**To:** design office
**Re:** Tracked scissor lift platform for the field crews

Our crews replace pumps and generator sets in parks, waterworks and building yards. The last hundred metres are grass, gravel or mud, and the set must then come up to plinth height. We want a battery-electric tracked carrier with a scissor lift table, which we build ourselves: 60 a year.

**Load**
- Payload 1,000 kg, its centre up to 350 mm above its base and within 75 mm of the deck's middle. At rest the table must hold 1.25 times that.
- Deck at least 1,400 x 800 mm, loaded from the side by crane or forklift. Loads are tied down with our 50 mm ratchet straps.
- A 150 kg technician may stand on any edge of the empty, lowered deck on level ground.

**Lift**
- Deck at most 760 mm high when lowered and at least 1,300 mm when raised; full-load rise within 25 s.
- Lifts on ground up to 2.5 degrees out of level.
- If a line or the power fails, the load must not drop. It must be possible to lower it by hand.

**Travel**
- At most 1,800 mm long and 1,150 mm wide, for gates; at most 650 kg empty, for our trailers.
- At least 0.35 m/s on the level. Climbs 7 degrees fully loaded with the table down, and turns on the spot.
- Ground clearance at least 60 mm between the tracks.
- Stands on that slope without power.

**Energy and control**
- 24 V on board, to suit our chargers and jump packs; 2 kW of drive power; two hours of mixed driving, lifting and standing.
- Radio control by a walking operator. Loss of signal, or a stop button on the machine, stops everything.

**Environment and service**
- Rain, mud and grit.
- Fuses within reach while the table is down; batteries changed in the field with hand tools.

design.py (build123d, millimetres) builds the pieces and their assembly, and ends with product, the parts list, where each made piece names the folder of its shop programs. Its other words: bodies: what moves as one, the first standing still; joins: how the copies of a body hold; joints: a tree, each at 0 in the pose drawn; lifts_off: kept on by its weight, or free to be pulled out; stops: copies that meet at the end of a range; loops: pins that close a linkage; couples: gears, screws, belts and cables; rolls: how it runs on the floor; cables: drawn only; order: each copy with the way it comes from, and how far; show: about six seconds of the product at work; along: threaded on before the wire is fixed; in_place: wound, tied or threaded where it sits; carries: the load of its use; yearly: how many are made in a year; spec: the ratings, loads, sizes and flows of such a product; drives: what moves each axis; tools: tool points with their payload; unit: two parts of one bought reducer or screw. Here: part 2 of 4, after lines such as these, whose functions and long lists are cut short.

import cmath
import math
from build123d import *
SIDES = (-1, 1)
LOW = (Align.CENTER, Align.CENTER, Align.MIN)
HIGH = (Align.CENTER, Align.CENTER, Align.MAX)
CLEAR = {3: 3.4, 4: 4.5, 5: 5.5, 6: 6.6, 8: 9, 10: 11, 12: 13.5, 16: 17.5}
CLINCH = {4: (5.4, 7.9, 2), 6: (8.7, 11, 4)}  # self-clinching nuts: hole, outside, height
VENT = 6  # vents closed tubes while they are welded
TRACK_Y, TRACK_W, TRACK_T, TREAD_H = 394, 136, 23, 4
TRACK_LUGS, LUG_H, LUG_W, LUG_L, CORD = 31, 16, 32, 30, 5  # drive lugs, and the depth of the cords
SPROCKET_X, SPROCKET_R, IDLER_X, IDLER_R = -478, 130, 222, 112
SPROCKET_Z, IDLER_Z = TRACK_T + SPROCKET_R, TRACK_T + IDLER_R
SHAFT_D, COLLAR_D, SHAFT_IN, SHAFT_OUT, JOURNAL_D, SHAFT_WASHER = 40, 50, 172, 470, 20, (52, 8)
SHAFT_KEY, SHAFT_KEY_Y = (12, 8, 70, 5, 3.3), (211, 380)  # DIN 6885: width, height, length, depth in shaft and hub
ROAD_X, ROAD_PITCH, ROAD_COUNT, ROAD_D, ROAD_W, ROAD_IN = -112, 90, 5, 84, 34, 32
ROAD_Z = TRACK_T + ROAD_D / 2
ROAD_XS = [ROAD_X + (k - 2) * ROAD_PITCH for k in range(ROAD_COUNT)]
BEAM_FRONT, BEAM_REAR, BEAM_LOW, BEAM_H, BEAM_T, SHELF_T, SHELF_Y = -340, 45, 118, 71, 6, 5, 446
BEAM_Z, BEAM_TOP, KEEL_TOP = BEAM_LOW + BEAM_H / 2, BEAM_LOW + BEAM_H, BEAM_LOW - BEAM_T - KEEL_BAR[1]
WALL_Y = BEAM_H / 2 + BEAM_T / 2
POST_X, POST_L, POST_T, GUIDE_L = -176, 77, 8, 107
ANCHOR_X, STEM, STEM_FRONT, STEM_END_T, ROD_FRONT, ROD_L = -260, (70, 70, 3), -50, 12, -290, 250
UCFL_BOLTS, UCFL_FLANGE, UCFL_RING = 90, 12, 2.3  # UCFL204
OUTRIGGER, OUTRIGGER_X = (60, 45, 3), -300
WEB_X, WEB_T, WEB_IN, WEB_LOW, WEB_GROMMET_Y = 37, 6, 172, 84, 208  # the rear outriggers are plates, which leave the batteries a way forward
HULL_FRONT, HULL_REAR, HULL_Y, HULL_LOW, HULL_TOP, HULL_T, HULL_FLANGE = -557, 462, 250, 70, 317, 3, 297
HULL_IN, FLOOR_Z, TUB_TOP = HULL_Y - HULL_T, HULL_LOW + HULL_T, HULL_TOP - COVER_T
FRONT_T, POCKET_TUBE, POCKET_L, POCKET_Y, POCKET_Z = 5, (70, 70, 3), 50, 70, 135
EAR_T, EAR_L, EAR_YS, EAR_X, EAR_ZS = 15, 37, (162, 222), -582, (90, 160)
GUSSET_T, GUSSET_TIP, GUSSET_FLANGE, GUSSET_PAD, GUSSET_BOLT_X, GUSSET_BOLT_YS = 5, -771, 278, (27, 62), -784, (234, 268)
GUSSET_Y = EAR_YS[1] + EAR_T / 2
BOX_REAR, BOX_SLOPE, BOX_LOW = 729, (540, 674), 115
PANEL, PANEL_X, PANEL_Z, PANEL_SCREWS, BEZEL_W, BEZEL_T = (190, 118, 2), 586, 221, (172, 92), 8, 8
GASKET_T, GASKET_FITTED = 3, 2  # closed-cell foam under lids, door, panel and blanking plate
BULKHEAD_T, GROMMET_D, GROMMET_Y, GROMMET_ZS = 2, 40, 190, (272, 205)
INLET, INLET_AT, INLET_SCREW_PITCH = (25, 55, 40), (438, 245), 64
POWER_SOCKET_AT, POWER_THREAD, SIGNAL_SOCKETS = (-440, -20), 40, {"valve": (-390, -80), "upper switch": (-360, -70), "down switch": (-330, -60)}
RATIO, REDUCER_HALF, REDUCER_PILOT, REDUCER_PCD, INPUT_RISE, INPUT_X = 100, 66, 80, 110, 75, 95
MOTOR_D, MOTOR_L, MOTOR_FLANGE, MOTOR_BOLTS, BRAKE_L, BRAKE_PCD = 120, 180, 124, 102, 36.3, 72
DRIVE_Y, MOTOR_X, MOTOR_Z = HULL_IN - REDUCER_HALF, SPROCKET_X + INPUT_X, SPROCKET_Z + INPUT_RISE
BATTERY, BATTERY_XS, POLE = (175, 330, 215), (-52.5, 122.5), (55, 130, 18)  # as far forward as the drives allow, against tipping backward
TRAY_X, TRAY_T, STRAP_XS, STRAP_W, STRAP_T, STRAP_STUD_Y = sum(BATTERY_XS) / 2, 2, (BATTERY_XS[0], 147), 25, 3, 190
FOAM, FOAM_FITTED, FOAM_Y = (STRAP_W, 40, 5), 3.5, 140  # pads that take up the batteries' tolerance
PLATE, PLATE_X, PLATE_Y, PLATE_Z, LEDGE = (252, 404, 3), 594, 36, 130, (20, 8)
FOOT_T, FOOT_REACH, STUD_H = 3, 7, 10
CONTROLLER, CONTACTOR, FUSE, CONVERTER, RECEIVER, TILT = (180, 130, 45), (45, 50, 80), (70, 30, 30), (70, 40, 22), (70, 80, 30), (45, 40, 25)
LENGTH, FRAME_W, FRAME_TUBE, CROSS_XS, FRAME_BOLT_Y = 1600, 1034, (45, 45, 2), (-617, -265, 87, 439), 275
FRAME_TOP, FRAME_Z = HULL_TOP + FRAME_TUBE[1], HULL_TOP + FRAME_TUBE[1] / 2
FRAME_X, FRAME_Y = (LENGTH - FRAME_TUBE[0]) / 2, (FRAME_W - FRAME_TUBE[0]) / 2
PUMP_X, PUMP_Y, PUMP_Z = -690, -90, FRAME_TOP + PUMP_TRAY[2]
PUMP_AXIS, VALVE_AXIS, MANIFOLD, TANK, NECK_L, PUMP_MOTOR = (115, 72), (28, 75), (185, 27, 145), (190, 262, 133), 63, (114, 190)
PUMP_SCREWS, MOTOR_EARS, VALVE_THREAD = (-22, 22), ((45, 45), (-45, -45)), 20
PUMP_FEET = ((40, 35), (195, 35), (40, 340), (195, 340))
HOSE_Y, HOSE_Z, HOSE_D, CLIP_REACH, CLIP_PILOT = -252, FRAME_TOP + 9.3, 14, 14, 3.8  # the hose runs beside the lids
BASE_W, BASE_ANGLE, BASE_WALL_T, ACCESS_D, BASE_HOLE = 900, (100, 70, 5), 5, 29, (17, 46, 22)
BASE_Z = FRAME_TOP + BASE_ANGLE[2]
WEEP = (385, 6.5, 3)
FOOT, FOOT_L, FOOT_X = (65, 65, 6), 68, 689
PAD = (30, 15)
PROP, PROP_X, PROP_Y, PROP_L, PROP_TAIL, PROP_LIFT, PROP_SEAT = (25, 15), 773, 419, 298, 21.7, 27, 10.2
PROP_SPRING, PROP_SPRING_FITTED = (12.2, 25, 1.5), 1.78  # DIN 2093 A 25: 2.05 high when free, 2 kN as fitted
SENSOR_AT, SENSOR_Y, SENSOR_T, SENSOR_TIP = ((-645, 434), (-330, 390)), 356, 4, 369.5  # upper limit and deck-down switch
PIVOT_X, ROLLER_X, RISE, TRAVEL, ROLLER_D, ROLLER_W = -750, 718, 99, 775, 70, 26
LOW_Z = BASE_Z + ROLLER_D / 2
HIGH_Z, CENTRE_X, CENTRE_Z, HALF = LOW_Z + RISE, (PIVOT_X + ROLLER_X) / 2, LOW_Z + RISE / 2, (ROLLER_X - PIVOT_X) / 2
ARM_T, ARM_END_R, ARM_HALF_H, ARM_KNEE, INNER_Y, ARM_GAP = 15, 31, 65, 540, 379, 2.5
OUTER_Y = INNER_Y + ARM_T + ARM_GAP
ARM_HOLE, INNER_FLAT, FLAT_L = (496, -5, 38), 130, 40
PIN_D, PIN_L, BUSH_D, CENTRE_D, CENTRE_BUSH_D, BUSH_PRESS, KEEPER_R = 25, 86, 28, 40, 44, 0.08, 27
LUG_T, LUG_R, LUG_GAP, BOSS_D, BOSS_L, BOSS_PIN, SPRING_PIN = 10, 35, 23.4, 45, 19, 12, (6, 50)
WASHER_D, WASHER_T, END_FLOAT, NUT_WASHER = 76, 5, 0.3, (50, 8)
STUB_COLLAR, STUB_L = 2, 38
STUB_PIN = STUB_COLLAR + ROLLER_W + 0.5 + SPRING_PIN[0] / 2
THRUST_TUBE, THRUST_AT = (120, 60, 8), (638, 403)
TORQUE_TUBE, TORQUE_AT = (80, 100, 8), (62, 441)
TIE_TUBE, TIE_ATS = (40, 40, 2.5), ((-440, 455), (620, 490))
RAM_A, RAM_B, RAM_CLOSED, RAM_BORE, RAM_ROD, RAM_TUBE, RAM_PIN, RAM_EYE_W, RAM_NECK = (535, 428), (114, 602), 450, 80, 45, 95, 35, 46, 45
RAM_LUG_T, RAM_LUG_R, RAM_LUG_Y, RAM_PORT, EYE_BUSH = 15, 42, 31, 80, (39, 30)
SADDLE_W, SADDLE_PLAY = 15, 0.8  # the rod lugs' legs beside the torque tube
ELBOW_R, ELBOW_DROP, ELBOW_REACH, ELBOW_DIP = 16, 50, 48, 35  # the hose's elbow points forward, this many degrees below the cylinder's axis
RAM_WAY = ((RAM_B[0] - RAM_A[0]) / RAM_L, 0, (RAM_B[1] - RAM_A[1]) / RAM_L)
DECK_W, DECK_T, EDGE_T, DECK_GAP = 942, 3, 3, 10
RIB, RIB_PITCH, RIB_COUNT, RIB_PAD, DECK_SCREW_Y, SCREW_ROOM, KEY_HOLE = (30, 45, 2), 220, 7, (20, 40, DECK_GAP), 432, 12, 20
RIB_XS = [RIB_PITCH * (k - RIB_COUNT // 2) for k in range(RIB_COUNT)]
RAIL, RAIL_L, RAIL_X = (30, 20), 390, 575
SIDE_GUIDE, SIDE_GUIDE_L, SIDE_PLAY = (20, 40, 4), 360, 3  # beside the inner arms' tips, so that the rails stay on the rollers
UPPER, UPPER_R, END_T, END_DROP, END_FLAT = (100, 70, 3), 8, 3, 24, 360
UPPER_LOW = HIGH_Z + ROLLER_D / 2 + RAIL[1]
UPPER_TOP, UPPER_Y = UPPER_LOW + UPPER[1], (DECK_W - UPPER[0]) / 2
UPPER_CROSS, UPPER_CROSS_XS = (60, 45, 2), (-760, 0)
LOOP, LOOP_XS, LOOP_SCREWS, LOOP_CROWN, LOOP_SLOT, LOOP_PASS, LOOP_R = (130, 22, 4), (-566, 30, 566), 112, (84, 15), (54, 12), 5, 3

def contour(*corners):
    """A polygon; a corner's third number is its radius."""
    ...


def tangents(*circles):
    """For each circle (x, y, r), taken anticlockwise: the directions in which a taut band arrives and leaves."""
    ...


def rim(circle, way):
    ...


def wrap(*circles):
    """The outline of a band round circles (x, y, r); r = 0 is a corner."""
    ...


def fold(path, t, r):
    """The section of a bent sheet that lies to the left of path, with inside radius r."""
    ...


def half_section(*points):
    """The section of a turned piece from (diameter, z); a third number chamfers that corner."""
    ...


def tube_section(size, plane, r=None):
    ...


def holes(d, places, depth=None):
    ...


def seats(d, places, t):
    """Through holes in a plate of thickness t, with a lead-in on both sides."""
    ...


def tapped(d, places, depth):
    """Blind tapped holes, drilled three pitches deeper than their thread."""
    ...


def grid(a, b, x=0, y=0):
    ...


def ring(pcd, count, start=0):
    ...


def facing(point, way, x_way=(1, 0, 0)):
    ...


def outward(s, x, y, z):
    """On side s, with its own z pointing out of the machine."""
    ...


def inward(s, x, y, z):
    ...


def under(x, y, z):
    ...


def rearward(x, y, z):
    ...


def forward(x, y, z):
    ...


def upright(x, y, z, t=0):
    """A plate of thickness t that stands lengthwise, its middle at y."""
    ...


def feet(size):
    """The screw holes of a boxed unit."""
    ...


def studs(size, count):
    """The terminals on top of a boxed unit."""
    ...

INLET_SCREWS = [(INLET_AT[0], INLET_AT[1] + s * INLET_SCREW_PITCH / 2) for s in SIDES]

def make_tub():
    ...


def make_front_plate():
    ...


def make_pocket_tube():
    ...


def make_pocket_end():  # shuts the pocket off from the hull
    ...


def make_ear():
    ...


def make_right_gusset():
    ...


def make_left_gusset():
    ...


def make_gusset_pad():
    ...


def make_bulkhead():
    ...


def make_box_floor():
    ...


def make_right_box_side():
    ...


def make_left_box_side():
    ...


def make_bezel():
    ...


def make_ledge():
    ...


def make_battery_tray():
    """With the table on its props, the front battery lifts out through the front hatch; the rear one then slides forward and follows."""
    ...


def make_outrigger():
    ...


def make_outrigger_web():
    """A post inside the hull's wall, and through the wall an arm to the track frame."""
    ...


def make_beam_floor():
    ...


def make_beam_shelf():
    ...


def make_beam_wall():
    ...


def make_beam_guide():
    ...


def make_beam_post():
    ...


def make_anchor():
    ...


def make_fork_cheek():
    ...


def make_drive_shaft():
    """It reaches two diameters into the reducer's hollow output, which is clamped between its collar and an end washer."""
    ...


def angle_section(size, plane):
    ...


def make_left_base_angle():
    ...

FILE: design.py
def make_right_base_angle():
    with BuildPart() as angle:
        add(mirror(make_left_base_angle(), Plane.YZ, mode=Mode.PRIVATE))
    return angle.part


def make_base_wall():
    with BuildPart() as wall:
        Box(BASE_W, BASE_ANGLE[1], BASE_WALL_T, align=(Align.CENTER, Align.MIN, Align.MIN))
        holes(BASE_HOLE[2], [BASE_HOLE[:2]])
        holes(WEEP[2], [(s * WEEP[0], WEEP[1]) for s in SIDES])
    return wall.part


def make_base_foot():
    with BuildPart() as foot:
        extrude(Plane.YZ * fold([(0, FOOT[1]), (0, 0), (FOOT[0], 0)], FOOT[2], FOOT[2]), FOOT_L / 2, both=True)
        holes(CLEAR[12], [(0, FRAME_Y - BASE_W / 2)])
    return foot.part


def make_lower_lug():
    front, low = BASE_WALL_T - LENGTH / 2 - PIVOT_X, BASE_Z - LOW_Z
    with BuildPart() as lug:
        extrude(contour((front, low), (LUG_R, low), (LUG_R, LUG_R, 30), (front + 14, LUG_R), (front, LUG_R - 10)), LUG_T)
        seats(PIN_D, [(0, 0)], LUG_T)
    return lug.part


def make_upper_lug():
    with BuildPart() as lug:
        extrude(wrap((0, 0, LUG_R), (LUG_R, UPPER_LOW - HIGH_Z, 0), (-LUG_R, UPPER_LOW - HIGH_Z, 0)), LUG_T)
        seats(PIN_D, [(0, 0)], LUG_T)
    return lug.part


def make_pin_boss():
    with BuildPart() as boss:
        Cylinder(BOSS_D / 2, BOSS_L, align=LOW)
        Hole(PIN_D / 2)
        holes(SPRING_PIN[0], [rearward(0, 0, BOSS_PIN)])
    return boss.part


def make_rest_pad():
    with BuildPart() as pad:
        Box(*PAD, CENTRE_Z - ARM_HALF_H - BASE_Z, align=LOW)
    return pad.part


def make_sensor_bracket():
    low, high = sorted(z - BASE_Z for _, z in SENSOR_AT)
    with BuildPart() as bracket:
        with BuildSketch():
            add(contour((-18, 0), (18, 0), (18, high + 22, 6), (-18, high + 22, 6)))
            with Locations((0, (low + high) / 2)):
                SlotCenterToCenter(high - low + 10, 12.5, rotation=90, mode=Mode.SUBTRACT)
        extrude(amount=SENSOR_T)
    return bracket.part


def make_prop():
    """Its nose meets the roller at axle height; its round tail bears on the base wall, not on the pin."""
    with BuildPart() as prop:
        with BuildSketch():
            Circle(PROP_TAIL)
            Rectangle(2 * PROP_L, PROP[0], mode=Mode.INTERSECT)
            Rectangle(PROP_L, PROP[0], align=(Align.MIN, Align.CENTER))
        extrude(amount=PROP[1])
        Hole(13 / 2)
    return prop.part


def make_prop_pin():
    with BuildPart() as pin:
        revolve(half_section((0, -4), (10, -4, 0.5), (10, 0), (22, 0), (22, PROP_LIFT, 0.5), (0, PROP_LIFT)))
        tapped(12, [(0, 0, PROP_LIFT)], 17)
    return pin.part


# Scissor; arms are drawn about the centre pivot, cylinder lugs about their own pins

def make_outer_arm():
    with BuildPart() as arm:
        extrude(wrap((-HALF, RISE / 2, ARM_END_R), (-ARM_KNEE, -ARM_HALF_H, 0), (FLAT_L - ARM_KNEE, -ARM_HALF_H, 0), (HALF, -RISE / 2, ARM_END_R), (ARM_KNEE - 8, ARM_HALF_H - 40, 40)), ARM_T)
        seats(BUSH_D, [(-HALF, RISE / 2)], ARM_T)
        seats(CENTRE_BUSH_D, [(0, 0)], ARM_T)
        seats(PIN_D, [(HALF, -RISE / 2)], ARM_T)
        holes(ARM_HOLE[2], [ARM_HOLE[:2]])
    return arm.part


def make_inner_arm():
    with BuildPart() as arm:
        extrude(wrap((-HALF, -RISE / 2, ARM_END_R), (INNER_FLAT - FLAT_L / 2, -ARM_HALF_H, 0), (INNER_FLAT + FLAT_L / 2, -ARM_HALF_H, 0), (HALF, RISE / 2, ARM_END_R), (8 - ARM_KNEE, ARM_HALF_H - 40, 40)), ARM_T)
        seats(BUSH_D, [(-HALF, -RISE / 2)], ARM_T)
        seats(PIN_D, [(0, 0), (HALF, RISE / 2)], ARM_T)
    return arm.part


def cross_tube(size, arm_y, r=None):
    with BuildPart() as tube:
        extrude(tube_section((size[1], size[0], size[2]), Plane.ZX, r), arm_y - ARM_T / 2, both=True)
        holes(VENT, [under(0, arm_y - 50, -size[1] / 2)], 2 * size[2])
    return tube.part


HEAVY_R = 12  # corner radius of the 8 mm tubes


def make_thrust_tube():
    return cross_tube(THRUST_TUBE, OUTER_Y, HEAVY_R)


def make_torque_tube():
    return cross_tube(TORQUE_TUBE, INNER_Y, HEAVY_R)


def make_tie_tube():
    return cross_tube(TIE_TUBE, INNER_Y)


def make_barrel_lug():
    x, z = THRUST_AT[0] - THRUST_TUBE[0] / 2 - RAM_A[0], THRUST_AT[1] + THRUST_TUBE[1] / 2 - RAM_A[1]
    with BuildPart() as lug:
        extrude(wrap((0, 0, RAM_LUG_R), (x, z - THRUST_TUBE[1] + HEAVY_R, 0), (x, z, 0), (x + 90, z, 0), (x + 90, z + 12, 0)), RAM_LUG_T)
        seats(RAM_PIN, [(0, 0)], RAM_LUG_T)
        holes(6, [(0, KEEPER_R)])
    return lug.part


def make_rod_lug():
    """A saddle, welded to three faces of the torque tube."""
    x, z = TORQUE_AT[0] - RAM_B[0], TORQUE_AT[1] - RAM_B[1]
    half, flat, shoulder = TORQUE_TUBE[0] / 2 + SADDLE_W, TORQUE_TUBE[1] / 2 - HEAVY_R, HEAVY_R + SADDLE_W
    with BuildPart() as lug:
        with BuildSketch():
            add(wrap((0, 0, RAM_LUG_R), (x - half + shoulder, z + flat, shoulder), (x - half, z - flat, 0), (x + half, z - flat, 0)))
            with Locations((x, z)):
                RectangleRounded(TORQUE_TUBE[0] + SADDLE_PLAY, TORQUE_TUBE[1], HEAVY_R, mode=Mode.SUBTRACT)
        extrude(amount=RAM_LUG_T)
        seats(RAM_PIN, [(0, 0)], RAM_LUG_T)
        holes(6, [(0, -KEEPER_R)])
    return lug.part


PIN_HOLE = 9.5


def make_pivot_pin():
    d = PIN_D - 0.06
    with BuildPart() as pin:
        revolve(half_section((0, 0), (d, 0, 1), (d, PIN_L, 2), (0, PIN_L)))
        holes(SPRING_PIN[0], [rearward(0, 0, PIN_HOLE)])
    return pin.part


CENTRE_L, PIN_HEAD = ARM_T + ARM_GAP + END_FLOAT, (68, 8)


def make_centre_pin():
    """Its spigot sits in the inner arm, and the through bolt clamps its shoulder to that arm with 70 kN."""
    d, spigot = CENTRE_D - 0.06, PIN_D - 0.02
    with BuildPart() as pin:
        revolve(half_section((CLEAR[16], 1 - ARM_T), (spigot, 1 - ARM_T, 0.5), (spigot, 0), (d, 0, 0.5), (d, CENTRE_L, 0.5), (CLEAR[16], CENTRE_L)))
    return pin.part


def make_centre_washer():
    with BuildPart() as washer:
        revolve(half_section((CLEAR[16], 0), (WASHER_D, 0), (WASHER_D, WASHER_T, 1), (CLEAR[16], WASHER_T)))
    return washer.part


def make_centre_nut_washer():
    return make_ring(CLEAR[16], *NUT_WASHER)


def make_roller():
    with BuildPart() as roller:
        revolve(half_section((BUSH_D, 0, 0.5), (ROLLER_D, 0, 1), (ROLLER_D, ROLLER_W, 1), (BUSH_D, ROLLER_W, 0.5)))
    return roller.part


def make_roller_stub():
    d, press = PIN_D - 0.06, PIN_D + 0.05
    with BuildPart() as stub:
        revolve(half_section((0, -ARM_T), (press, -ARM_T, 1), (press, 0), (34, 0), (34, STUB_COLLAR), (d, STUB_COLLAR), (d, STUB_L, 1), (0, STUB_L)))
        holes(SPRING_PIN[0], [rearward(0, 0, STUB_PIN)])
    return stub.part


RAM_GRIP = 2 * RAM_LUG_Y + RAM_LUG_T
RAM_GROOVE = RAM_GRIP + 0.5


def make_cylinder_pin():
    d = RAM_PIN - 0.06
    with BuildPart() as pin:
        revolve(half_section((0, -PIN_HEAD[1]), (PIN_HEAD[0], -PIN_HEAD[1], 1), (PIN_HEAD[0], 0), (d, 0), (d, RAM_GROOVE), (33, RAM_GROOVE), (33, RAM_GROOVE + 1.6), (d, RAM_GROOVE + 1.6),
                             (d, RAM_GROOVE + 6, 1), (0, RAM_GROOVE + 6)))  # circlip DIN 471
        holes(CLEAR[6], [(-KEEPER_R, 0)])
    return pin.part


# Deck

def make_upper_beam():  # a box section, as the brake is too short for a folded skirt
    with BuildPart() as beam:
        extrude(tube_section(UPPER, Plane.YZ, UPPER_R), LENGTH / 2 - END_T, both=True)
        holes(CLEAR[8], [(x, DECK_SCREW_Y - UPPER_Y, UPPER[1] / 2) for x in RIB_XS], 2 * UPPER[2])
        holes(KEY_HOLE, [(x, DECK_SCREW_Y - UPPER_Y, -UPPER[1] / 2) for x in RIB_XS], 2 * UPPER[2])  # for the key
    return beam.part


def make_upper_end():
    with BuildPart() as end:
        extrude(contour((-DECK_W / 2, 0), (-END_FLAT, -END_DROP), (END_FLAT, -END_DROP), (DECK_W / 2, 0), (DECK_W / 2, UPPER[1], UPPER_R), (-DECK_W / 2, UPPER[1], UPPER_R)), END_T)
    return end.part


def make_upper_cross_beam():
    with BuildPart() as beam:
        extrude(tube_section((UPPER_CROSS[1], UPPER_CROSS[0], UPPER_CROSS[2]), Plane.ZX), UPPER_Y - UPPER[0] / 2, both=True)
        holes(VENT, [under(0, 0, -UPPER_CROSS[1] / 2)], 2 * UPPER_CROSS[2])
    return beam.part


def make_roller_rail():
    with BuildPart() as rail:
        Box(RAIL_L, *RAIL, align=HIGH)
    return rail.part


def make_side_guide():
    with BuildPart() as guide:
        extrude(angle_section(SIDE_GUIDE, Plane.YZ), SIDE_GUIDE_L / 2, both=True)
    return guide.part


def make_deck_sheet():
    with BuildPart() as sheet:
        Box(LENGTH, DECK_W, DECK_T, align=LOW)
    return sheet.part


def make_deck_side():
    with BuildPart() as side:
        Box(LENGTH, RIB[1], EDGE_T, align=LOW)
        holes(CLINCH[6][0], [(x + s * LOOP_SCREWS / 2, 0) for x in LOOP_XS for s in SIDES])
    return side.part


def make_deck_end():
    with BuildPart() as end:
        Box(DECK_W - 2 * EDGE_T, RIB[1], EDGE_T, align=LOW)
    return end.part


def make_deck_rib():
    with BuildPart() as rib:
        extrude(tube_section((RIB[1], RIB[0], RIB[2]), Plane.ZX), DECK_W / 2 - EDGE_T, both=True)
        holes(SCREW_ROOM, [under(0, s * DECK_SCREW_Y, -RIB[1] / 2) for s in SIDES], 2 * RIB[2])
    return rib.part


def make_rib_pad():
    with BuildPart() as pad:
        Box(*RIB_PAD, align=LOW)
        Hole(8 / 2)
    return pad.part


def make_centre_pad():  # the middle rib shares its load with the cross beam under it
    with BuildPart() as pad:
        Box(*RIB_PAD[:2], DECK_GAP + UPPER_R, align=LOW)
    return pad.part


def make_strap_loop():
    long, wide, t = LOOP
    with BuildPart() as loop:
        with BuildSketch():
            RectangleRounded(long, wide, LOOP_R)
        extrude(amount=t)
        with BuildSketch():
            SlotOverall(LOOP_CROWN[0], wide)
            RectangleRounded(*LOOP_SLOT, LOOP_R, mode=Mode.SUBTRACT)
        extrude(amount=LOOP_CROWN[1])
        Box(LOOP_SLOT[0], wide, LOOP_PASS, align=LOW, mode=Mode.SUBTRACT)
        holes(CLEAR[6], [(s * LOOP_SCREWS / 2, 0) for s in SIDES])
    return loop.part


# Bought: the rubber track

def track_line(offset):
    return (SPROCKET_X, SPROCKET_Z, SPROCKET_R + offset), (IDLER_X, IDLER_Z, IDLER_R + offset)


def track_place(pitches):
    """A place on the track's inner face, so many pitches on from the sprocket's front: x along the track, z outward."""
    wheels, cords = track_line(0), track_line(CORD)
    (come, go), (_, back) = tangents(*cords)
    straight = math.dist(rim(cords[0], go), rim(cords[1], go))
    arcs = cords[0][2] * (go - come), cords[1][2] * (math.tau - go + come)
    loop = sum(arcs) + 2 * straight
    s = (pitches * loop / TRACK_LUGS + cords[0][2] * ((1.5 * math.pi - come) % math.tau)) % loop
    for wheel, cord, arc, way in zip(wheels, cords, arcs, (come, go)):
        if s < arc + straight:
            way, run = way + min(s, arc) / cord[2], max(s - arc, 0)
            x, z = rim(wheel, way)
            return facing((x + run * math.cos(way), z + run * math.sin(way), 0), (math.sin(way), -math.cos(way), 0), (math.cos(way), math.sin(way), 0))
        s -= arc + straight


def make_track():
    edge, carcass = TRACK_W / 2 - 1, TRACK_T - TREAD_H
    blocks = [[(-18, -edge), (18, -edge), (18, -24), (4, -19), (-3, 19), (-18, 24)], [(18, -16), (18, edge), (-18, edge), (-18, 32), (2, 25), (9, -13)]]
    bars = [[(-13, -edge), (13, -edge), (13, -22), (0, -3), (-13, -12)], [(13, -10), (13, edge), (-13, edge), (-13, -2), (0, 7)]]
    with BuildPart() as tread:
        for shapes, phase in ((blocks, 0), (bars, 0.5)):
            for shape in shapes:
                block = extrude(Plane.XY.offset(carcass - 2) * contour(*shape), TREAD_H + 3, taper=25, mode=Mode.PRIVATE)
                with Locations(*[track_place(k + phase) for k in range(TRACK_LUGS)]):
                    add(block)
        extrude(wrap(*track_line(TRACK_T)), TRACK_W, both=True, mode=Mode.INTERSECT)
    with BuildPart() as lug:
        for z, scale_l, scale_w in ((4, 1.1, 1), (-LUG_H, 0.5, 0.8)):
            with BuildSketch(Plane.XY.offset(z)):
                Rectangle(LUG_L * scale_l, LUG_W * scale_w)
        loft()
    with BuildPart() as track:
        extrude(wrap(*track_line(carcass)), TRACK_W / 2, both=True)
        extrude(wrap(*track_line(0)), TRACK_W / 2, both=True, mode=Mode.SUBTRACT)
        add(tread.part)
        with Locations(*[track_place(k) for k in range(TRACK_LUGS)]):
            add(lug.part)
    return track.part


# Bought: drives

def keyway(bore, key, start, length):
    """A bore along z with its keyway toward +x."""
    with Locations((0, 0, start)):
        Cylinder(bore / 2, length, align=LOW, mode=Mode.SUBTRACT)
        Box(bore / 2 + key[4], key[0], length, align=(Align.MIN, Align.CENTER, Align.MIN), mode=Mode.SUBTRACT)


def key_seat(shaft, key, z):
    with BuildSketch(Plane.YZ.offset(shaft / 2 - key[3]), mode=Mode.PRIVATE) as seat:
        with Locations((0, z)):
            SlotOverall(key[2], key[0], rotation=90)
    return seat.sketch


MOTOR_KEY, BRAKE_KEY = (6, 6, 28, 3.5, 2.8), (5, 5, 20, 3, 2.3)  # DIN 6885
MOTOR_KEY_Z, BRAKE_KEY_Z, WHEEL_R, PINION_R, PINION_L = -22, MOTOR_L + 12, 56, 18.5, 140
REDUCER_THREADS = [((x, y, s * REDUCER_HALF), (0, 0, s)) for x, y in ring(REDUCER_PCD, 4, 45) for s in SIDES]
MOTOR_PLUG, MOTOR_PLUG_RISE, MOTOR_TONGUE = (44, 24, 40), 67, (36, 14, 12)
BRAKE_D, BRAKE_SOCKET, SOCKET_L = 87, ring(46, 1, 210)[0], 10


def make_reducer_housing():
    with BuildPart() as housing:
        extrude(contour((-72, -72, 20), (72, -72, 20), (72, 28), (INPUT_X - 14, 36), (INPUT_X - 14, 114), (-60, 114, 12), (-72, 60, 20)), REDUCER_HALF - 10, both=True)
        Cylinder(66, 2 * REDUCER_HALF)
        Cylinder(REDUCER_PILOT / 2, 2 * (REDUCER_HALF + HULL_T))
        with BuildSketch(Plane.YZ.offset(INPUT_X)):
            with Locations((INPUT_RISE, 0)):
                RectangleRounded(MOTOR_FLANGE, MOTOR_FLANGE, 10)
        extrude(amount=-14)
        Cylinder(WHEEL_R + 2, 60, mode=Mode.SUBTRACT)
        Hole(30.05)
        holes(2 * PINION_R + 0.1, [rearward(INPUT_X, INPUT_RISE, 0)], PINION_L + 4)
        holes(80, [rearward(INPUT_X, INPUT_RISE, 0)], 3.5)
        tapped(10, [p for p, _ in REDUCER_THREADS], 20)
        holes(8, [rearward(INPUT_X, y, z) for y, z in grid(MOTOR_BOLTS, MOTOR_BOLTS, INPUT_RISE)], 14)
    return housing.part


def make_reducer_output():
    half = REDUCER_HALF + HULL_T
    with BuildPart() as output:
        Cylinder(30, 2 * half)
        Cylinder(WHEEL_R, 30)
        Cylinder(38, 59.8)
        keyway(SHAFT_D, SHAFT_KEY, -half, 2 * half)
    return output.part


def make_reducer_input():
    with BuildPart() as pinion:
        with Locations((0, 0, -3.9)):
            Cylinder(PINION_R, PINION_L, align=HIGH)
        keyway(19, MOTOR_KEY, -40, 40)
    return pinion.part


def make_motor_stator():
    with BuildPart() as stator:
        with BuildSketch():
            RectangleRounded(MOTOR_FLANGE, MOTOR_FLANGE, 10)
        extrude(amount=10)
        revolve(half_section((0, -3), (79.9, -3, 0.5), (79.9, 0), (MOTOR_D, 0), (MOTOR_D, 40), (MOTOR_D - 4, 40), (MOTOR_D - 4, MOTOR_L - 30), (MOTOR_D, MOTOR_L - 30), (MOTOR_D, MOTOR_L, 2), (0, MOTOR_L)))
        with Locations((0, MOTOR_D / 2 + 2, MOTOR_L)):
            Box(50, 36, 50, align=HIGH)  # terminal box, with a keyed socket
        with Locations((0, MOTOR_PLUG_RISE, MOTOR_L)):
            Box(*MOTOR_TONGUE, align=HIGH, mode=Mode.SUBTRACT)
            with Locations((10, MOTOR_TONGUE[1] / 2)):
                Box(4, 4, MOTOR_TONGUE[2], align=HIGH, mode=Mode.SUBTRACT)
        revolve(half_section((0, -3), (25.1, -3), (25.1, 22), (100, 22), (100, 45), (66, 45), (66, MOTOR_L - 45), (100, MOTOR_L - 45), (100, MOTOR_L - 22), (25.1, MOTOR_L - 22), (25.1, MOTOR_L), (0, MOTOR_L)), mode=Mode.SUBTRACT)
        holes(CLEAR[8], grid(MOTOR_BOLTS, MOTOR_BOLTS))
        tapped(4, [(x, y, MOTOR_L) for x, y in ring(BRAKE_PCD, 3, 90)], 12)
    return stator.part


def make_motor_plug():
    with BuildPart() as plug:
        Box(*MOTOR_PLUG, align=LOW)
        fillet(plug.edges().filter_by(Axis.Z), 4)
        Box(*[side - 0.2 for side in MOTOR_TONGUE], align=HIGH)
        with Locations((10, MOTOR_TONGUE[1] / 2)):
            Box(3.8, 3.8, MOTOR_TONGUE[2] - 0.2, align=HIGH)
    return plug.part


def make_motor_rotor():
    with BuildPart() as rotor:
        revolve(half_section((0, -40), (18.98, -40, 1), (18.98, -2), (25, -2), (25, 22.1), (32, 22.1), (32, 46), (64, 46), (64, MOTOR_L - 46), (32, MOTOR_L - 46), (32, MOTOR_L - 22.1), (25, MOTOR_L - 22.1), (25, MOTOR_L - 1),
                             (13.98, MOTOR_L - 1), (13.98, MOTOR_L + 28, 1), (0, MOTOR_L + 28)))
        for shaft, key, z in ((19, MOTOR_KEY, MOTOR_KEY_Z), (14, BRAKE_KEY, BRAKE_KEY_Z)):
            extrude(key_seat(shaft, key, z), key[1], mode=Mode.SUBTRACT)
    return rotor.part


def make_brake_body():
    with BuildPart() as body:
        revolve(half_section((25, 6.2), (BRAKE_D, 6.2), (BRAKE_D, 11.2), (BRAKE_D - 3, 11.2), (BRAKE_D - 3, 11.4), (BRAKE_D, 11.4), (BRAKE_D, BRAKE_L, 1.5), (25, BRAKE_L)))
        with Locations(*ring(BRAKE_PCD, 3, 90)):
            Cylinder(4, 6.2, align=LOW)
        with Locations(Rot(0, 0, 30) * rearward(BRAKE_D / 2 - 2, 0, 22)):
            Cylinder(4, 55, align=LOW)  # hand release
        with Locations((*BRAKE_SOCKET, BRAKE_L)):
            Cylinder(6, SOCKET_L, align=LOW)  # M12 connector
        holes(4.3, ring(BRAKE_PCD, 3, 90))
    return body.part


def make_brake_disc():
    with BuildPart() as disc:
        revolve(half_section((0, 0.1), (60, 0.1), (60, 6.1), (24, 6.1), (24, 18), (0, 18)))
        keyway(14, BRAKE_KEY, 0, 18)
    return disc.part


def make_flange_bearing():
    with BuildPart() as housing:
        extrude(wrap((0, -UCFL_BOLTS / 2, 11.5), (0, 0, 30), (0, UCFL_BOLTS / 2, 11.5), (0, 0, 30)), UCFL_FLANGE)
        fillet(housing.edges().group_by(Axis.Z)[-1], 1.5)
        revolve(half_section((0, UCFL_FLANGE), (57, UCFL_FLANGE), (55, 25.5, 1), (0, 25.5)))
        with Locations(facing((0, 0, 19), (-1, 0, 0), (0, 1, 0))):
            Cylinder(3, 36, align=LOW)  # grease nipple
        revolve(half_section((0, 0), (51, 0), (51, 5), (28.3, 5), (28.3, 10), (38.1, 10), (38.1, 20), (28.3, 20), (28.3, 23.5), (47, 23.5), (47, 25.5), (0, 25.5)), mode=Mode.SUBTRACT)
        holes(12, [(0, s * UCFL_BOLTS / 2) for s in SIDES])
    return housing.part


def make_flange_bearing_ring():
    with BuildPart() as inner:
        revolve(half_section((JOURNAL_D, UCFL_RING), (28.2, UCFL_RING, 0.6), (28.2, 10.05), (38, 10.05), (38, 19.95), (28.2, 19.95), (28.2, 33.3, 0.6), (JOURNAL_D, 33.3)))
    return inner.part


# Bought: hydraulics; the cylinder lies along z from its rear pin

def ram_eye(z, way):
    with BuildPart(mode=Mode.PRIVATE) as eye:
        extrude(Plane.XZ * wrap((0, z, 35), (way * 28, z + way * RAM_NECK, 0), (-way * 28, z + way * RAM_NECK, 0)), RAM_EYE_W / 2, both=True)
        holes(EYE_BUSH[0], [facing((0, 0, z), (0, 1, 0))])
    return eye.part

def make_cylinder_barrel():
    front = RAM_CLOSED - RAM_NECK - 12
    with BuildPart() as barrel:
        revolve(half_section((0, RAM_NECK), (RAM_TUBE, RAM_NECK, 2), (RAM_TUBE, front, 2), (RAM_ROD + 0.1, front), (RAM_ROD + 0.1, front - 55), (RAM_BORE, front - 55), (RAM_BORE, RAM_NECK + 28), (0, RAM_NECK + 28)))
        add(ram_eye(0, 1))
        for z in (RAM_PORT, front - 62):  # oil port G 3/8 and breather
            with Locations(facing((0, -RAM_BORE / 2 - 1, z), (0, -1, 0))):
                Cylinder(12.5, 17, align=LOW)
        holes(16.7, [facing((0, -RAM_TUBE / 2 - 10.5, RAM_PORT), (0, -1, 0))], 12)
        holes(6, [facing((0, -RAM_BORE / 2, RAM_PORT), (0, -1, 0))], 12)
    return barrel.part


def make_cylinder_rod():
    tail = RAM_NECK + 28
    with BuildPart() as rod:
        revolve(half_section((0, tail + 10), (RAM_ROD, tail + 10), (RAM_ROD, tail), (RAM_BORE - 0.1, tail), (RAM_BORE - 0.1, tail + 45), (RAM_ROD, tail + 45), (RAM_ROD, RAM_CLOSED - RAM_NECK), (0, RAM_CLOSED - RAM_NECK)))
        add(ram_eye(RAM_CLOSED, -1))
    return rod.part


def make_velocity_fuse():
    """With the hose's elbow and ferrule, which lead off across the cylinder's pivot axis, so that the hose bends and doesn't twist."""
    with BuildPart() as fuse:
        with BuildSketch():
            RegularPolygon(11, 6, major_radius=False)
        extrude(amount=30)
        Cylinder(16.7 / 2, 10, align=HIGH)
        with Locations(facing((0, ELBOW_REACH, ELBOW_DROP), (0, -1, 0))):
            Cylinder(9, 28, align=LOW)
        with BuildLine(Plane.YZ) as way:
            FilletPolyline((0, -10), (0, ELBOW_DROP), (ELBOW_REACH, ELBOW_DROP), radius=ELBOW_R)
        for r, mode in ((6, Mode.ADD), (3, Mode.SUBTRACT)):
            with BuildSketch(Plane.XY.offset(-10)):
                Circle(r)
            sweep(path=way.line, mode=mode)
    return fuse.part


def pump_axis(y):
    return facing((PUMP_AXIS[0], y, PUMP_AXIS[1]), (0, 1, 0))


def make_pump_manifold():
    long, thick, high = MANIFOLD
    with BuildPart() as manifold:
        Box(long, thick, high, align=(Align.MIN, Align.MAX, Align.MIN))
        Box(PUMP_FEET[1][0] + 12, PUMP_FEET[0][1] + 12, FOOT_T, align=(Align.MIN,) * 3)
        with Locations(rearward(long, -thick / 2, 18)):
            Cylinder(9, 22, align=LOW)  # pressure port M14 x 1.5
        with Locations(*[rearward(long, -thick / 2, z) for z in (70, 110)]):
            Cylinder(10, 14, align=LOW)  # check valve and relief valve
        holes(6, [rearward(0, -thick / 2, z) for z in (20, 47, 107)], 12)
        holes(CLEAR[6], PUMP_FEET[:2])
        holes(8, [pump_axis(0) * Pos(x, 0, 0) for x in PUMP_SCREWS], 14)
        holes(6, [pump_axis(-thick) * Pos(p) for p in MOTOR_EARS], 14)
        holes(VALVE_THREAD, [upright(VALVE_AXIS[0], -thick, VALVE_AXIS[1])], 20)
    return manifold.part


def make_pump_tank():
    long, wide, high = TANK
    with BuildPart() as tank:
        with BuildSketch(Plane.XZ.offset(-NECK_L)):
            RectangleRounded(long, high, 8, align=(Align.MIN, Align.MIN))
        extrude(amount=-wide)
        with Locations(pump_axis(0)):
            Cylinder(60, NECK_L, align=LOW)
        with Locations((0, NECK_L + wide, 0)):
            Box(PUMP_FEET[3][0] + 12, PUMP_FEET[3][1] + 12 - NECK_L - wide, FOOT_T, align=(Align.MIN,) * 3)
        with Locations((long - 40, NECK_L + wide - 40, high)):
            Cylinder(18, 14, align=LOW)  # filler and breather
        with Locations((3, NECK_L + 2, 3)):
            Box(long - 6, wide - 4, high - 6, align=(Align.MIN,) * 3, mode=Mode.SUBTRACT)
        holes(114, [pump_axis(0)], NECK_L + 2)
        holes(CLEAR[6], PUMP_FEET[2:])
    return tank.part


def make_gear_pump():
    with BuildPart() as pump:
        with Locations(pump_axis(0)):
            Box(66, 72, 80, align=LOW)
        with Locations(pump_axis(80) * Pos(0, 26, 0)):
            Cylinder(8, 90, align=LOW)  # suction pipe
        with Locations(pump_axis(170) * Pos(0, 34, 0)):
            Cylinder(20, 30, align=LOW)  # strainer
        holes(CLEAR[8], [pump_axis(80) * Pos(x, 0, 0) for x in PUMP_SCREWS], 80)
    return pump.part


PUMP_POLES = [(PUMP_AXIS[0] + PUMP_MOTOR[0] / 2 + 10, -MANIFOLD[1] - y, PUMP_AXIS[1] - 36) for y in (135, 165)]


def make_pump_motor():
    with BuildPart() as motor:
        with Locations(pump_axis(-MANIFOLD[1])):
            Cylinder(PUMP_MOTOR[0] / 2, PUMP_MOTOR[1], align=HIGH)
        chamfer(motor.edges().filter_by(GeomType.CIRCLE).sort_by(Axis.Y)[0], 6)
        with Locations(*[rearward(*p) for p in PUMP_POLES]):
            Cylinder(4, 30, align=HIGH)
        ears = [pump_axis(-MANIFOLD[1]) * Pos(p) for p in MOTOR_EARS]
        with Locations(*ears):
            Cylinder(10, 6, align=HIGH)
        holes(CLEAR[6], ears, 6)
    return motor.part


VALVE_L = 135


def make_lowering_valve():
    with BuildPart() as valve:
        revolve(half_section((0, -18), (VALVE_THREAD, -18, 1), (VALVE_THREAD, 0), (56, 0), (56, 35, 2), (52, 35), (52, VALVE_L - 15, 3), (12, VALVE_L - 15), (12, VALVE_L, 0.5), (0, VALVE_L)))  # ends in an M12 connector
    return valve.part


def make_p_clip():
    with BuildPart() as clip:
        with BuildSketch(Plane.XZ):
            with Locations((0, HOSE_Z - FRAME_TOP)):
                Circle(HOSE_Z - FRAME_TOP)
            Rectangle(CLIP_REACH + 6, 1.6, align=(Align.MIN, Align.MIN))
            with Locations((0, HOSE_Z - FRAME_TOP)):
                Circle(HOSE_D / 2 + 0.2, mode=Mode.SUBTRACT)
        extrude(amount=6, both=True)
        holes(5.3, [(CLIP_REACH, 0)])
    return clip.part


# Bought: electrics

def make_battery():
    with BuildPart() as battery:
        Box(*BATTERY, align=LOW)
        fillet(battery.edges(), 4)
        with Locations(*[(POLE[0], s * POLE[1], BATTERY[2]) for s in SIDES]):
            Cylinder(9, POLE[2], align=LOW)
    return battery.part


def make_unit(size, terminals, fins=0):
    """A boxed unit on a foot plate, with its terminals on top."""
    with BuildPart() as unit:
        Box(*size, align=LOW)
        fillet(unit.edges().filter_by(Axis.Z), 3)
        if fins:
            with Locations(*[(0, s * (size[1] / 2 - 8 - 8 * k), size[2]) for s in SIDES for k in range(fins)]):
                Box(size[0], 4, 16, mode=Mode.SUBTRACT)
        Box(size[0] + 2 * FOOT_REACH + 10, size[1], FOOT_T, align=LOW)
        with Locations(*[(x, y, size[2]) for x, y in studs(size, terminals)]):
            Cylinder(5, STUD_H, align=LOW)
        holes(CLEAR[4], feet(size))
    return unit.part


def make_panel_head(bezel, high, barrel, deep):
    """A round device that goes through a panel hole from the front."""
    with BuildPart() as head:
        revolve(half_section((0, -deep), (barrel, -deep, 0.5), (barrel, 0), (bezel, 0), (bezel, high, 1.5), (bezel - 8, high), (bezel - 8, high - 1.5), (0, high - 1.5)))
    return head.part


def make_key_switch():
    with BuildPart() as head:
        add(make_panel_head(30, 9, 22, 13))
        Cylinder(9.5, 11, align=LOW)
        with Locations((0, 0, 11)):
            Box(2, 8, 6, mode=Mode.SUBTRACT)
    return head.part


def make_stop_body():
    with BuildPart() as body:
        revolve(half_section((0, -13), (22, -13), (22, 0), (29.5, 0), (29.5, 11, 1), (18.3, 11), (18.3, 5), (0, 5)))
    return body.part


def make_stop_head():
    with BuildPart() as head:
        with Locations((0, 0, 20)):
            Cylinder(20, 19, align=LOW)
        fillet(head.edges().group_by(Axis.Z)[-1], 9.5)
        with Locations((0, 0, 20)):
            Cylinder(9, 9.8, align=HIGH)
    return head.part


def make_contact_block():
    with BuildPart() as block:
        with Locations((0, 0, -13)):
            Box(29.5, 29.5, 6, align=HIGH)
            Box(20, 38, 34, align=HIGH)
    return block.part


def make_ring_nut(d, outside, high):
    with BuildPart() as nut:
        Cylinder(outside / 2, high, align=LOW)
        with PolarLocations(outside / 2, 6):
            Cylinder(1.2, high, align=LOW, mode=Mode.SUBTRACT)
        Hole(d / 2)
    return nut.part


ISOLATOR_DEEP, KNOB_SEAT = 40, 22


def make_isolator():
    with BuildPart() as isolator:
        Box(34, 46, ISOLATOR_DEEP - 8, align=HIGH)
        revolve(half_section((0, 0), (20, 0), (20, 10), (16, 10), (16, KNOB_SEAT), (8, KNOB_SEAT), (8, KNOB_SEAT + 10), (0, KNOB_SEAT + 10)))
        with Locations(*[(0, s * 8, 0) for s in SIDES]):
            Cylinder(5, ISOLATOR_DEEP, align=HIGH)
    return isolator.part


def make_isolator_knob():
    with BuildPart() as knob:
        revolve(half_section((8, 0), (21, 0, 1), (21, 14), (34, 17), (34, 23, 2), (0, 23), (0, 12), (8, 12)))
        with PolarLocations(24.5, 8):
            Cylinder(8, 23, align=LOW, mode=Mode.SUBTRACT)
    return knob.part


def make_isolator_boot():
    with BuildPart() as boot:
        with Locations((0, 0, -20)):
            Box(37, 49, 28, align=HIGH)
            Box(33.8, 45.8, 26.5, align=HIGH, mode=Mode.SUBTRACT)
        holes(9.5, [(0, s * 8) for s in SIDES])
    return boot.part


def make_foam_pad():
    with BuildPart() as pad:
        Box(*FOAM, align=HIGH)
    return pad.part


def make_inlet():
    wide, high, deep = INLET
    with BuildPart() as inlet:
        with BuildSketch():
            RectangleRounded(wide + 9, INLET_SCREW_PITCH + 11, 6)
        extrude(amount=3)
        with BuildSketch():
            RectangleRounded(wide, high, 3)
        extrude(amount=-deep)
        with BuildSketch(Plane.XY.offset(3)):
            with GridLocations(0, high / 2 - 3, 1, 2):
                RectangleRounded(wide - 8, high / 2 - 6, 2)
        extrude(amount=-deep / 2, mode=Mode.SUBTRACT)
        holes(CLEAR[4], [(0, z - INLET_AT[1]) for _, z in INLET_SCREWS])
    return inlet.part


SIGNAL_PLUG_L, SIGNAL_SEAT, POWER_PLUG_L, POWER_SEAT, DEVICE_PLUG_L, PLUG_BITE = 55, -4.5, 48, 6, 40, 8
SIGNAL_TAIL, POWER_TAIL, GLAND_H = 15, 20, 23


def make_signal_socket():  # IEC 61076-2-101, M12 A-coded
    with BuildPart() as shell:
        revolve(half_section((0, -SIGNAL_TAIL), (16, -SIGNAL_TAIL, 0.5), (16, 0), (20, 0), (20, 4, 0.4), (12, 4), (12, -5), (8.4, -5), (8.4, 3.5), (0, 3.5)))
    return shell.part


def make_signal_plug():
    with BuildPart() as plug:
        revolve(half_section((8.7, 0), (12, 0, 0.4), (12, 8.5), (20, 8.5), (20, 14), (19, 14), (19, SIGNAL_PLUG_L, 2), (0, SIGNAL_PLUG_L), (0, 9), (8.7, 9)))
    return plug.part


def make_device_plug():
    with BuildPart() as plug:
        revolve(half_section((12, 0), (15, 0, 0.5), (15, 12), (14, 12), (14, DEVICE_PLUG_L - 10), (7, DEVICE_PLUG_L), (0, DEVICE_PLUG_L), (0, PLUG_BITE), (12, PLUG_BITE)))
    return plug.part


def make_power_socket():
    with BuildPart() as shell:
        revolve(half_section((0, -POWER_TAIL), (POWER_THREAD, -POWER_TAIL, 1), (POWER_THREAD, 0), (50, 0), (50, 4, 0.5), (POWER_THREAD, 4), (POWER_THREAD, 18, 1), (0, 18)))
    return shell.part


def make_power_plug():
    with BuildPart() as plug:
        revolve(half_section((POWER_THREAD, 0), (48, 0, 1), (48, 20, 1), (42, 20), (42, POWER_PLUG_L, 4), (0, POWER_PLUG_L), (0, 18 - POWER_SEAT), (POWER_THREAD, 18 - POWER_SEAT)))
    return plug.part


def make_gland():  # M16 x 1.5
    with BuildPart() as gland:
        add(hexagon(19, 14))
        revolve(half_section((0, -8), (16, -8, 0.7), (16, 0), (18, 0), (18, GLAND_H, 3), (0, GLAND_H)))
        Hole(4.6)
    return gland.part


def make_breather():  # M16 x 1.5
    with BuildPart() as breather:
        add(hexagon(19, 7))
        revolve(shank(16, 8))
    return breather.part


def make_antenna():
    with BuildPart() as antenna:
        revolve(half_section((0, -14), (10, -14), (10, 0), (30, 0), (26, 26, 4), (0, 26)))
    return antenna.part


SENSOR_L = 50


def make_limit_switch():
    with BuildPart() as sensor:
        Cylinder(6, SENSOR_L, align=HIGH)
    return sensor.part


def make_grommet(t):
    with BuildPart() as grommet:
        revolve(half_section((32, -t - 2.2, 0.5), (48, -t - 2.2, 0.8), (48, -t), (GROMMET_D, -t), (GROMMET_D, 0), (48, 0), (48, 2.2, 0.8), (32, 2.2, 0.5)))
    return grommet.part


# Bought: standard parts

def shank(d, length):
    return half_section((0, -length), (d, -length, min(0.6, 0.12 * d)), (d, 0), (0, 0))


def hexagon(af, high):
    with BuildPart(mode=Mode.PRIVATE) as prism:
        with BuildSketch():
            RegularPolygon(af / 2, 6, major_radius=False)
        extrude(amount=high)
        revolve(half_section((0, 0), (1.2 * af, 0), (1.2 * af, high - 0.06 * af), (0.98 * af, high), (0, high)), mode=Mode.INTERSECT)
    return prism.part


def socket(af, top, depth):
    with BuildSketch(Plane.XY.offset(top - depth), mode=Mode.PRIVATE) as key:
        RegularPolygon(af / 2, 6, major_radius=False)
    return key.sketch


def make_cap_screw(d, length):  # ISO 4762
    head, af = {3: (5.5, 2.5), 4: (7, 3), 5: (8.5, 4), 6: (10, 5), 8: (13, 6), 10: (16, 8)}[d]
    with BuildPart() as screw:
        revolve(half_section((0, 0), (head, 0), (head, d, 0.09 * d), (0, d)))
        revolve(shank(d, length))
        extrude(socket(af, d, 0.55 * d), d, mode=Mode.SUBTRACT)
    return screw.part


def make_button_screw(d, length):  # ISO 7380
    head, high, af = {6: (10.5, 3.3, 4), 8: (14, 4.4, 5), 10: (17.5, 5.5, 6)}[d]
    with BuildPart() as screw:
        with BuildSketch(Plane.XZ):
            with BuildLine():
                Polyline((0.62 * af, high), (0, high), (0, 0), (head / 2, 0), (head / 2, 0.15 * high))
                RadiusArc((0.62 * af, high), (head / 2, 0.15 * high), 0.65 * head)
            make_face()
        revolve()
        revolve(shank(d, length))
        extrude(socket(af, high, 0.6 * high), high, mode=Mode.SUBTRACT)
    return screw.part


def make_tapping_screw():
    with BuildPart() as screw:
        revolve(half_section((0, -13), (1, -13), (4.8, -9.2), (4.8, 0), (9.1, 0), (9.1, 4, 1.5), (0, 4)))
    return screw.part


ACROSS_FLATS = {4: 7, 5: 8, 6: 10, 8: 13, 10: 16, 12: 18, 16: 24}


def make_hex_bolt(d, length):  # ISO 4017
    with BuildPart() as bolt:
        add(hexagon(ACROSS_FLATS[d], {10: 6.4, 12: 7.5, 16: 10}[d]))
        revolve(shank(d, length))
    return bolt.part


def make_nut(d, af, high):
    with BuildPart() as nut:
        add(hexagon(af, high))
        Hole(d / 2)
    return nut.part


def make_lock_nut(d):  # ISO 7040
    body, high = {4: (3.2, 5), 5: (4.7, 6.2), 6: (5.2, 7), 10: (8.4, 11.4), 12: (10.8, 14.4), 16: (14.8, 19.6)}[d]
    with BuildPart() as nut:
        add(hexagon(ACROSS_FLATS[d], body))
        revolve(half_section((0, body), (0.94 * ACROSS_FLATS[d], body), (0.8 * ACROSS_FLATS[d], high), (0, high)))
        Hole(d / 2)
    return nut.part


def make_clinch_nut(d):
    hole, outside, high = CLINCH[d]
    with BuildPart() as nut:
        revolve(half_section((d, -0.9), (hole, -0.9), (hole, 0), (outside, 0), (outside, high), (d, high)))
    return nut.part


def make_clinch_stud(d, length):
    with BuildPart() as stud:
        revolve(half_section((0, 0), (d, 0), (d, length, min(0.6, 0.12 * d)), (0, length)))
    return stud.part


def make_ring(bore, outside, high):
    """A washer, shim or plain bush."""
    with BuildPart() as washer:
        Cylinder(outside / 2, high, align=LOW)
        Hole(bore / 2)
    return washer.part


def make_flanged_bush(bore, outside, length, flange, t):
    with BuildPart() as bush:
        revolve(half_section((bore, t - length), (outside, t - length, 0.7), (outside, 0), (flange, 0), (flange, t), (bore, t, 0.4)))
    return bush.part


def make_inner_ring(size):
    return make_ring(size[0], size[3], size[2])


def make_outer_ring(size):
    _, outside, wide, inner = size
    with BuildPart() as outer:
        revolve(half_section((inner + 0.1, 0.3), (outside - 6, 0.3), (outside - 6, 0), (outside, 0), (outside, wide), (outside - 6, wide), (outside - 6, wide - 0.3), (inner + 0.1, wide - 0.3)))
    return outer.part


def make_shaft_circlip(groove, t, band, lug, gap):  # DIN 471
    with BuildPart() as clip:
        with BuildSketch():
            with Locations((0, 0.2 * band)):
                Circle(groove / 2 + 0.8 * band)
            Rectangle(gap + 2 * lug, groove / 2 + lug, align=(Align.CENTER, Align.MAX))
            Circle(groove / 2 + lug, mode=Mode.INTERSECT)
            Circle(groove / 2, mode=Mode.SUBTRACT)
            Rectangle(gap, groove, align=(Align.CENTER, Align.MAX), mode=Mode.SUBTRACT)
        extrude(amount=t)
    return clip.part


def make_disc_spring():  # DIN 2093, as squeezed
    bore, outside, t = PROP_SPRING
    with BuildPart() as disc:
        revolve(half_section((outside, 0), (outside, t), (bore, PROP_SPRING_FITTED), (bore, PROP_SPRING_FITTED - t)))
    return disc.part


def make_key(size):  # DIN 6885 A, lying along z with its height along x
    with BuildPart() as key:
        with BuildSketch(Plane.YZ):
            SlotOverall(size[2], size[0], rotation=90)
        extrude(amount=size[1])
    return key.part


def make_spring_pin():  # ISO 8752
    d, length = SPRING_PIN
    with BuildPart() as pin:
        revolve(half_section((d - 2.4, -length / 2), (d, -length / 2, 0.6), (d, length / 2, 0.6), (d - 2.4, length / 2)))
        Box(0.7, d, length, align=(Align.CENTER, Align.MAX, Align.CENTER), mode=Mode.SUBTRACT)
    return pin.part


def make_tension_rod():
    with BuildPart() as rod:
        revolve(shank(16, ROD_L))
    return rod.part


# Places

WHEELS = [(s, x, t) for s in SIDES for x in ROAD_XS for t in SIDES]  # side, station, half of the pair
PIVOTS = [(s, y, z) for y, z in ((INNER_Y, LOW_Z), (OUTER_Y, HIGH_Z)) for s in SIDES]  # lower pair, upper pair
ROLLERS = [(s, y + ARM_T / 2, z) for y, z in ((OUTER_Y, LOW_Z), (INNER_Y, HIGH_Z)) for s in SIDES]
RAM = facing((RAM_A[0], 0, RAM_A[1]), RAM_WAY, (RAM_WAY[2], 0, -RAM_WAY[0]))
FUSE_SEAT = RAM * facing((0, -RAM_TUBE / 2 - 10.5, RAM_PORT), (0, -1, 0)) * Rot(0, 0, ELBOW_DIP)
RAM_PINS = ((RAM_A, 1), (RAM_B, -1))  # with the side of the keeper screw, above or below
PUMP = Pos(PUMP_X, PUMP_Y, PUMP_Z)
PANEL_FACE = -HULL_Y - GASKET_FITTED - PANEL[2]
LID_Z, DOOR_X = HULL_TOP + GASKET_FITTED, BOX_REAR + GASKET_FITTED
VALVE = PUMP * upright(VALVE_AXIS[0], -MANIFOLD[1], VALVE_AXIS[1])


def on_wheel(s, x, t, depth):
    return facing((x, s * TRACK_Y + t * (ROAD_IN + depth), ROAD_Z), (0, t, 0))


def on_idler(s, t, depth, x=0, z=0):
    return facing((IDLER_X + x, s * TRACK_Y + t * depth, IDLER_Z + z), (0, t, 0))


def on_motor(s, depth=0):
    return rearward(MOTOR_X + depth, s * DRIVE_Y, MOTOR_Z)


def on_brake(s):
    """The right brake is turned by a third, so that both release levers point inward."""
    return on_motor(s, MOTOR_L) * Rot(0, 0, 60 + 60 * s)


def on_web(s, y=0, z=0, depth=0):
    return rearward(WEB_X + depth, y, z) if s > 0 else forward(WEB_X + WEB_T - depth, -y, z)


def on_panel(place, depth=0):
    return upright(PANEL_X + place[0], PANEL_FACE + depth, PANEL_Z + place[1])


# the M12 connectors of both brakes, the lowering valve and both limit switches, at their ends
DEVICE_SOCKETS = [*[on_brake(s) * Pos(*BRAKE_SOCKET, BRAKE_L + SOCKET_L) for s in SIDES], VALVE * Pos(0, 0, VALVE_L), *[facing((x, SENSOR_L - SENSOR_TIP, z), (0, 1, 0)) for x, z in SENSOR_AT]]


def on_beam(s, z, t):
    """A plate of the track frame; on the left it lies turned over."""
    return Pos(0, TRACK_Y, z) if s > 0 else under(0, -TRACK_Y, z + t)


if __name__ == "__main__":
    ear, cheek, lower_lug, upper_lug, boss = make_ear(), make_fork_cheek(), make_lower_lug(), make_upper_lug(), make_pin_boss()
    m10_washer, m12_washer, m10_nut, m16_nut = make_ring(10.5, 20, 2), make_ring(13, 24, 2.5), make_lock_nut(10), make_nut(16, 24, 14.8)
    m10_20, m8_20, m6_lock, m3_6 = make_cap_screw(10, 20), make_cap_screw(8, 20), make_lock_nut(6), make_cap_screw(3, 6)
    m6_button, spring_pin, panel_nut, contacts, m6_12 = make_button_screw(6, 10), make_spring_pin(), make_ring_nut(22, 29, 6), make_contact_block(), make_button_screw(6, 12)
    m4_8, m4_lock, m5_lock, p_clip, fuse = make_cap_screw(4, 8), make_lock_nut(4), make_lock_nut(5), make_p_clip(), make_unit(FUSE, 2)
    m12_30, gland_nut = make_hex_bolt(12, 30), make_nut(16, 22, 5)
    m4_clinch, m6_clinch, m4_stud, m5_stud = make_clinch_nut(4), make_clinch_nut(6), make_clinch_stud(4, 12), make_clinch_stud(5, 12)

    def copies(piece, places):
        return [piece.moved(place) for place in places]

    assembly = Compound(children=[
        Location() * make_tub(),  # Tub-1
        forward(HULL_FRONT, 0, 0) * make_front_plate(),  # Front plate-1
        *copies(make_pocket_tube(), [Pos(HULL_FRONT - FRONT_T, s * POCKET_Y, POCKET_Z) for s in SIDES]),  # Pocket tube
        *copies(make_pocket_end(), [rearward(HULL_FRONT - FRONT_T + POCKET_L, s * POCKET_Y, POCKET_Z) for s in SIDES]),  # Pocket end
        *copies(ear, [upright(0, s * y, 0, EAR_T) for y in EAR_YS for s in SIDES]),  # Ear
        rearward(HULL_REAR - BULKHEAD_T, 0, 0) * make_bulkhead(),  # Bulkhead-1
        Location() * make_box_floor(),  # Box floor-1
        Location() * make_left_box_side(),  # Left box side-1
        Location() * make_right_box_side(),  # Right box side-1
        upright(PANEL_X, -HULL_Y, PANEL_Z) * make_bezel(),  # Bezel-1
        *copies(make_ledge(), [Pos(HULL_REAR + LEDGE[0] / 2, PLATE_Y, PLATE_Z) * Rot(0, 0, 180), Pos(BOX_REAR - HULL_T - LEDGE[0] / 2, PLATE_Y, PLATE_Z)]),  # Ledge
        Pos(TRAY_X, 0, FLOOR_Z) * make_battery_tray(),  # Battery tray-1
        Pos(OUTRIGGER_X, 0, BEAM_LOW + OUTRIGGER[1] / 2) * make_outrigger(),  # Outrigger-1
        *copies(make_outrigger_web(), [on_web(s) for s in SIDES]),  # Outrigger web
        *copies(make_beam_floor(), [on_beam(s, BEAM_LOW - BEAM_T, BEAM_T) for s in SIDES]),  # Beam floor
        *copies(make_beam_shelf(), [on_beam(s, BEAM_TOP, SHELF_T) for s in SIDES]),  # Beam shelf
        *copies(make_beam_wall(), [upright((BEAM_FRONT + BEAM_REAR) / 2, s * (TRACK_Y - WALL_Y), BEAM_Z, BEAM_T) for s in SIDES]),  # Beam wall
        *copies(make_beam_guide(), [upright(BEAM_REAR - GUIDE_L / 2, s * (TRACK_Y + WALL_Y), BEAM_Z, BEAM_T) for s in SIDES]),  # Beam guide
        *copies(make_beam_post(), [inward(s, POST_X, SHELF_Y, BEAM_Z) for s in SIDES]),  # Beam post
        *copies(make_anchor(), [rearward(ANCHOR_X, s * TRACK_Y, BEAM_Z) for s in SIDES]),  # Anchor
        *copies(make_cap_screw(10, 30), [outward(s, EAR_X, EAR_YS[0] + EAR_T / 2 + 2, EAR_ZS[0]) for s in SIDES]),  # Ear screw
        *copies(m10_washer, [outward(s, EAR_X, EAR_YS[0] + EAR_T / 2, EAR_ZS[0]) for s in SIDES]),  # Ear washer
        *copies(m10_nut, [inward(s, EAR_X, EAR_YS[0] - EAR_T / 2, EAR_ZS[0]) for s in SIDES]),  # Ear nut
        Location() * make_left_gusset(),  # Left gusset-1
        Location() * make_right_gusset(),  # Right gusset-1
        *copies(make_gusset_pad(), [Pos(GUSSET_TIP, s * sum(GUSSET_BOLT_YS) / 2, HULL_TOP - GUSSET_T) for s in SIDES]),  # Gusset pad
        *copies(make_hex_bolt(10, 35), [outward(s, EAR_X, GUSSET_Y + GUSSET_T, z) for s in SIDES for z in EAR_ZS]),  # Gusset bolt
        *copies(m10_nut, [inward(s, EAR_X, EAR_YS[1] - EAR_T / 2, z) for s in SIDES for z in EAR_ZS]),  # Gusset nut
        # drives
        *copies(make_reducer_housing(), [upright(SPROCKET_X, s * DRIVE_Y, SPROCKET_Z) for s in SIDES]),  # Reducer housing
        *copies(make_reducer_output(), [upright(SPROCKET_X, s * DRIVE_Y, SPROCKET_Z) for s in SIDES]),  # Reducer output
        *copies(make_reducer_input(), [on_motor(s) for s in SIDES]),  # Reducer input
        *copies(m10_20, [outward(s, SPROCKET_X + x, HULL_Y, SPROCKET_Z + z) for s in SIDES for x, z in ring(REDUCER_PCD, 4, 45)]),  # Reducer screw
        *copies(make_motor_stator(), [on_motor(s) for s in SIDES]),  # Motor stator
        *copies(make_motor_rotor(), [on_motor(s) for s in SIDES]),  # Motor rotor
        *copies(make_motor_plug(), [on_motor(s, MOTOR_L) * Pos(0, MOTOR_PLUG_RISE, 0) for s in SIDES]),  # Motor plug
        *copies(make_key(MOTOR_KEY), [on_motor(s, MOTOR_KEY_Z) * Pos(19 / 2 - MOTOR_KEY[3], 0, 0) for s in SIDES]),  # Motor key
        *copies(m8_20, [on_motor(s, 10) * Pos(p) for s in SIDES for p in grid(MOTOR_BOLTS, MOTOR_BOLTS)]),  # Motor screw
        *copies(make_key(BRAKE_KEY), [on_motor(s, BRAKE_KEY_Z) * Pos(14 / 2 - BRAKE_KEY[3], 0, 0) for s in SIDES]),  # Brake key
        *copies(make_brake_body(), [on_brake(s) for s in SIDES]),  # Brake body
        *copies(make_brake_disc(), [on_motor(s, MOTOR_L) for s in SIDES]),  # Brake disc
        *copies(make_cap_screw(4, 45), [on_motor(s, MOTOR_L + BRAKE_L) * Pos(p) for s in SIDES for p in ring(BRAKE_PCD, 3, 90)]),  # Brake screw
        *copies(make_drive_shaft(), [outward(s, SPROCKET_X, 0, SPROCKET_Z) for s in SIDES]),  # Drive shaft
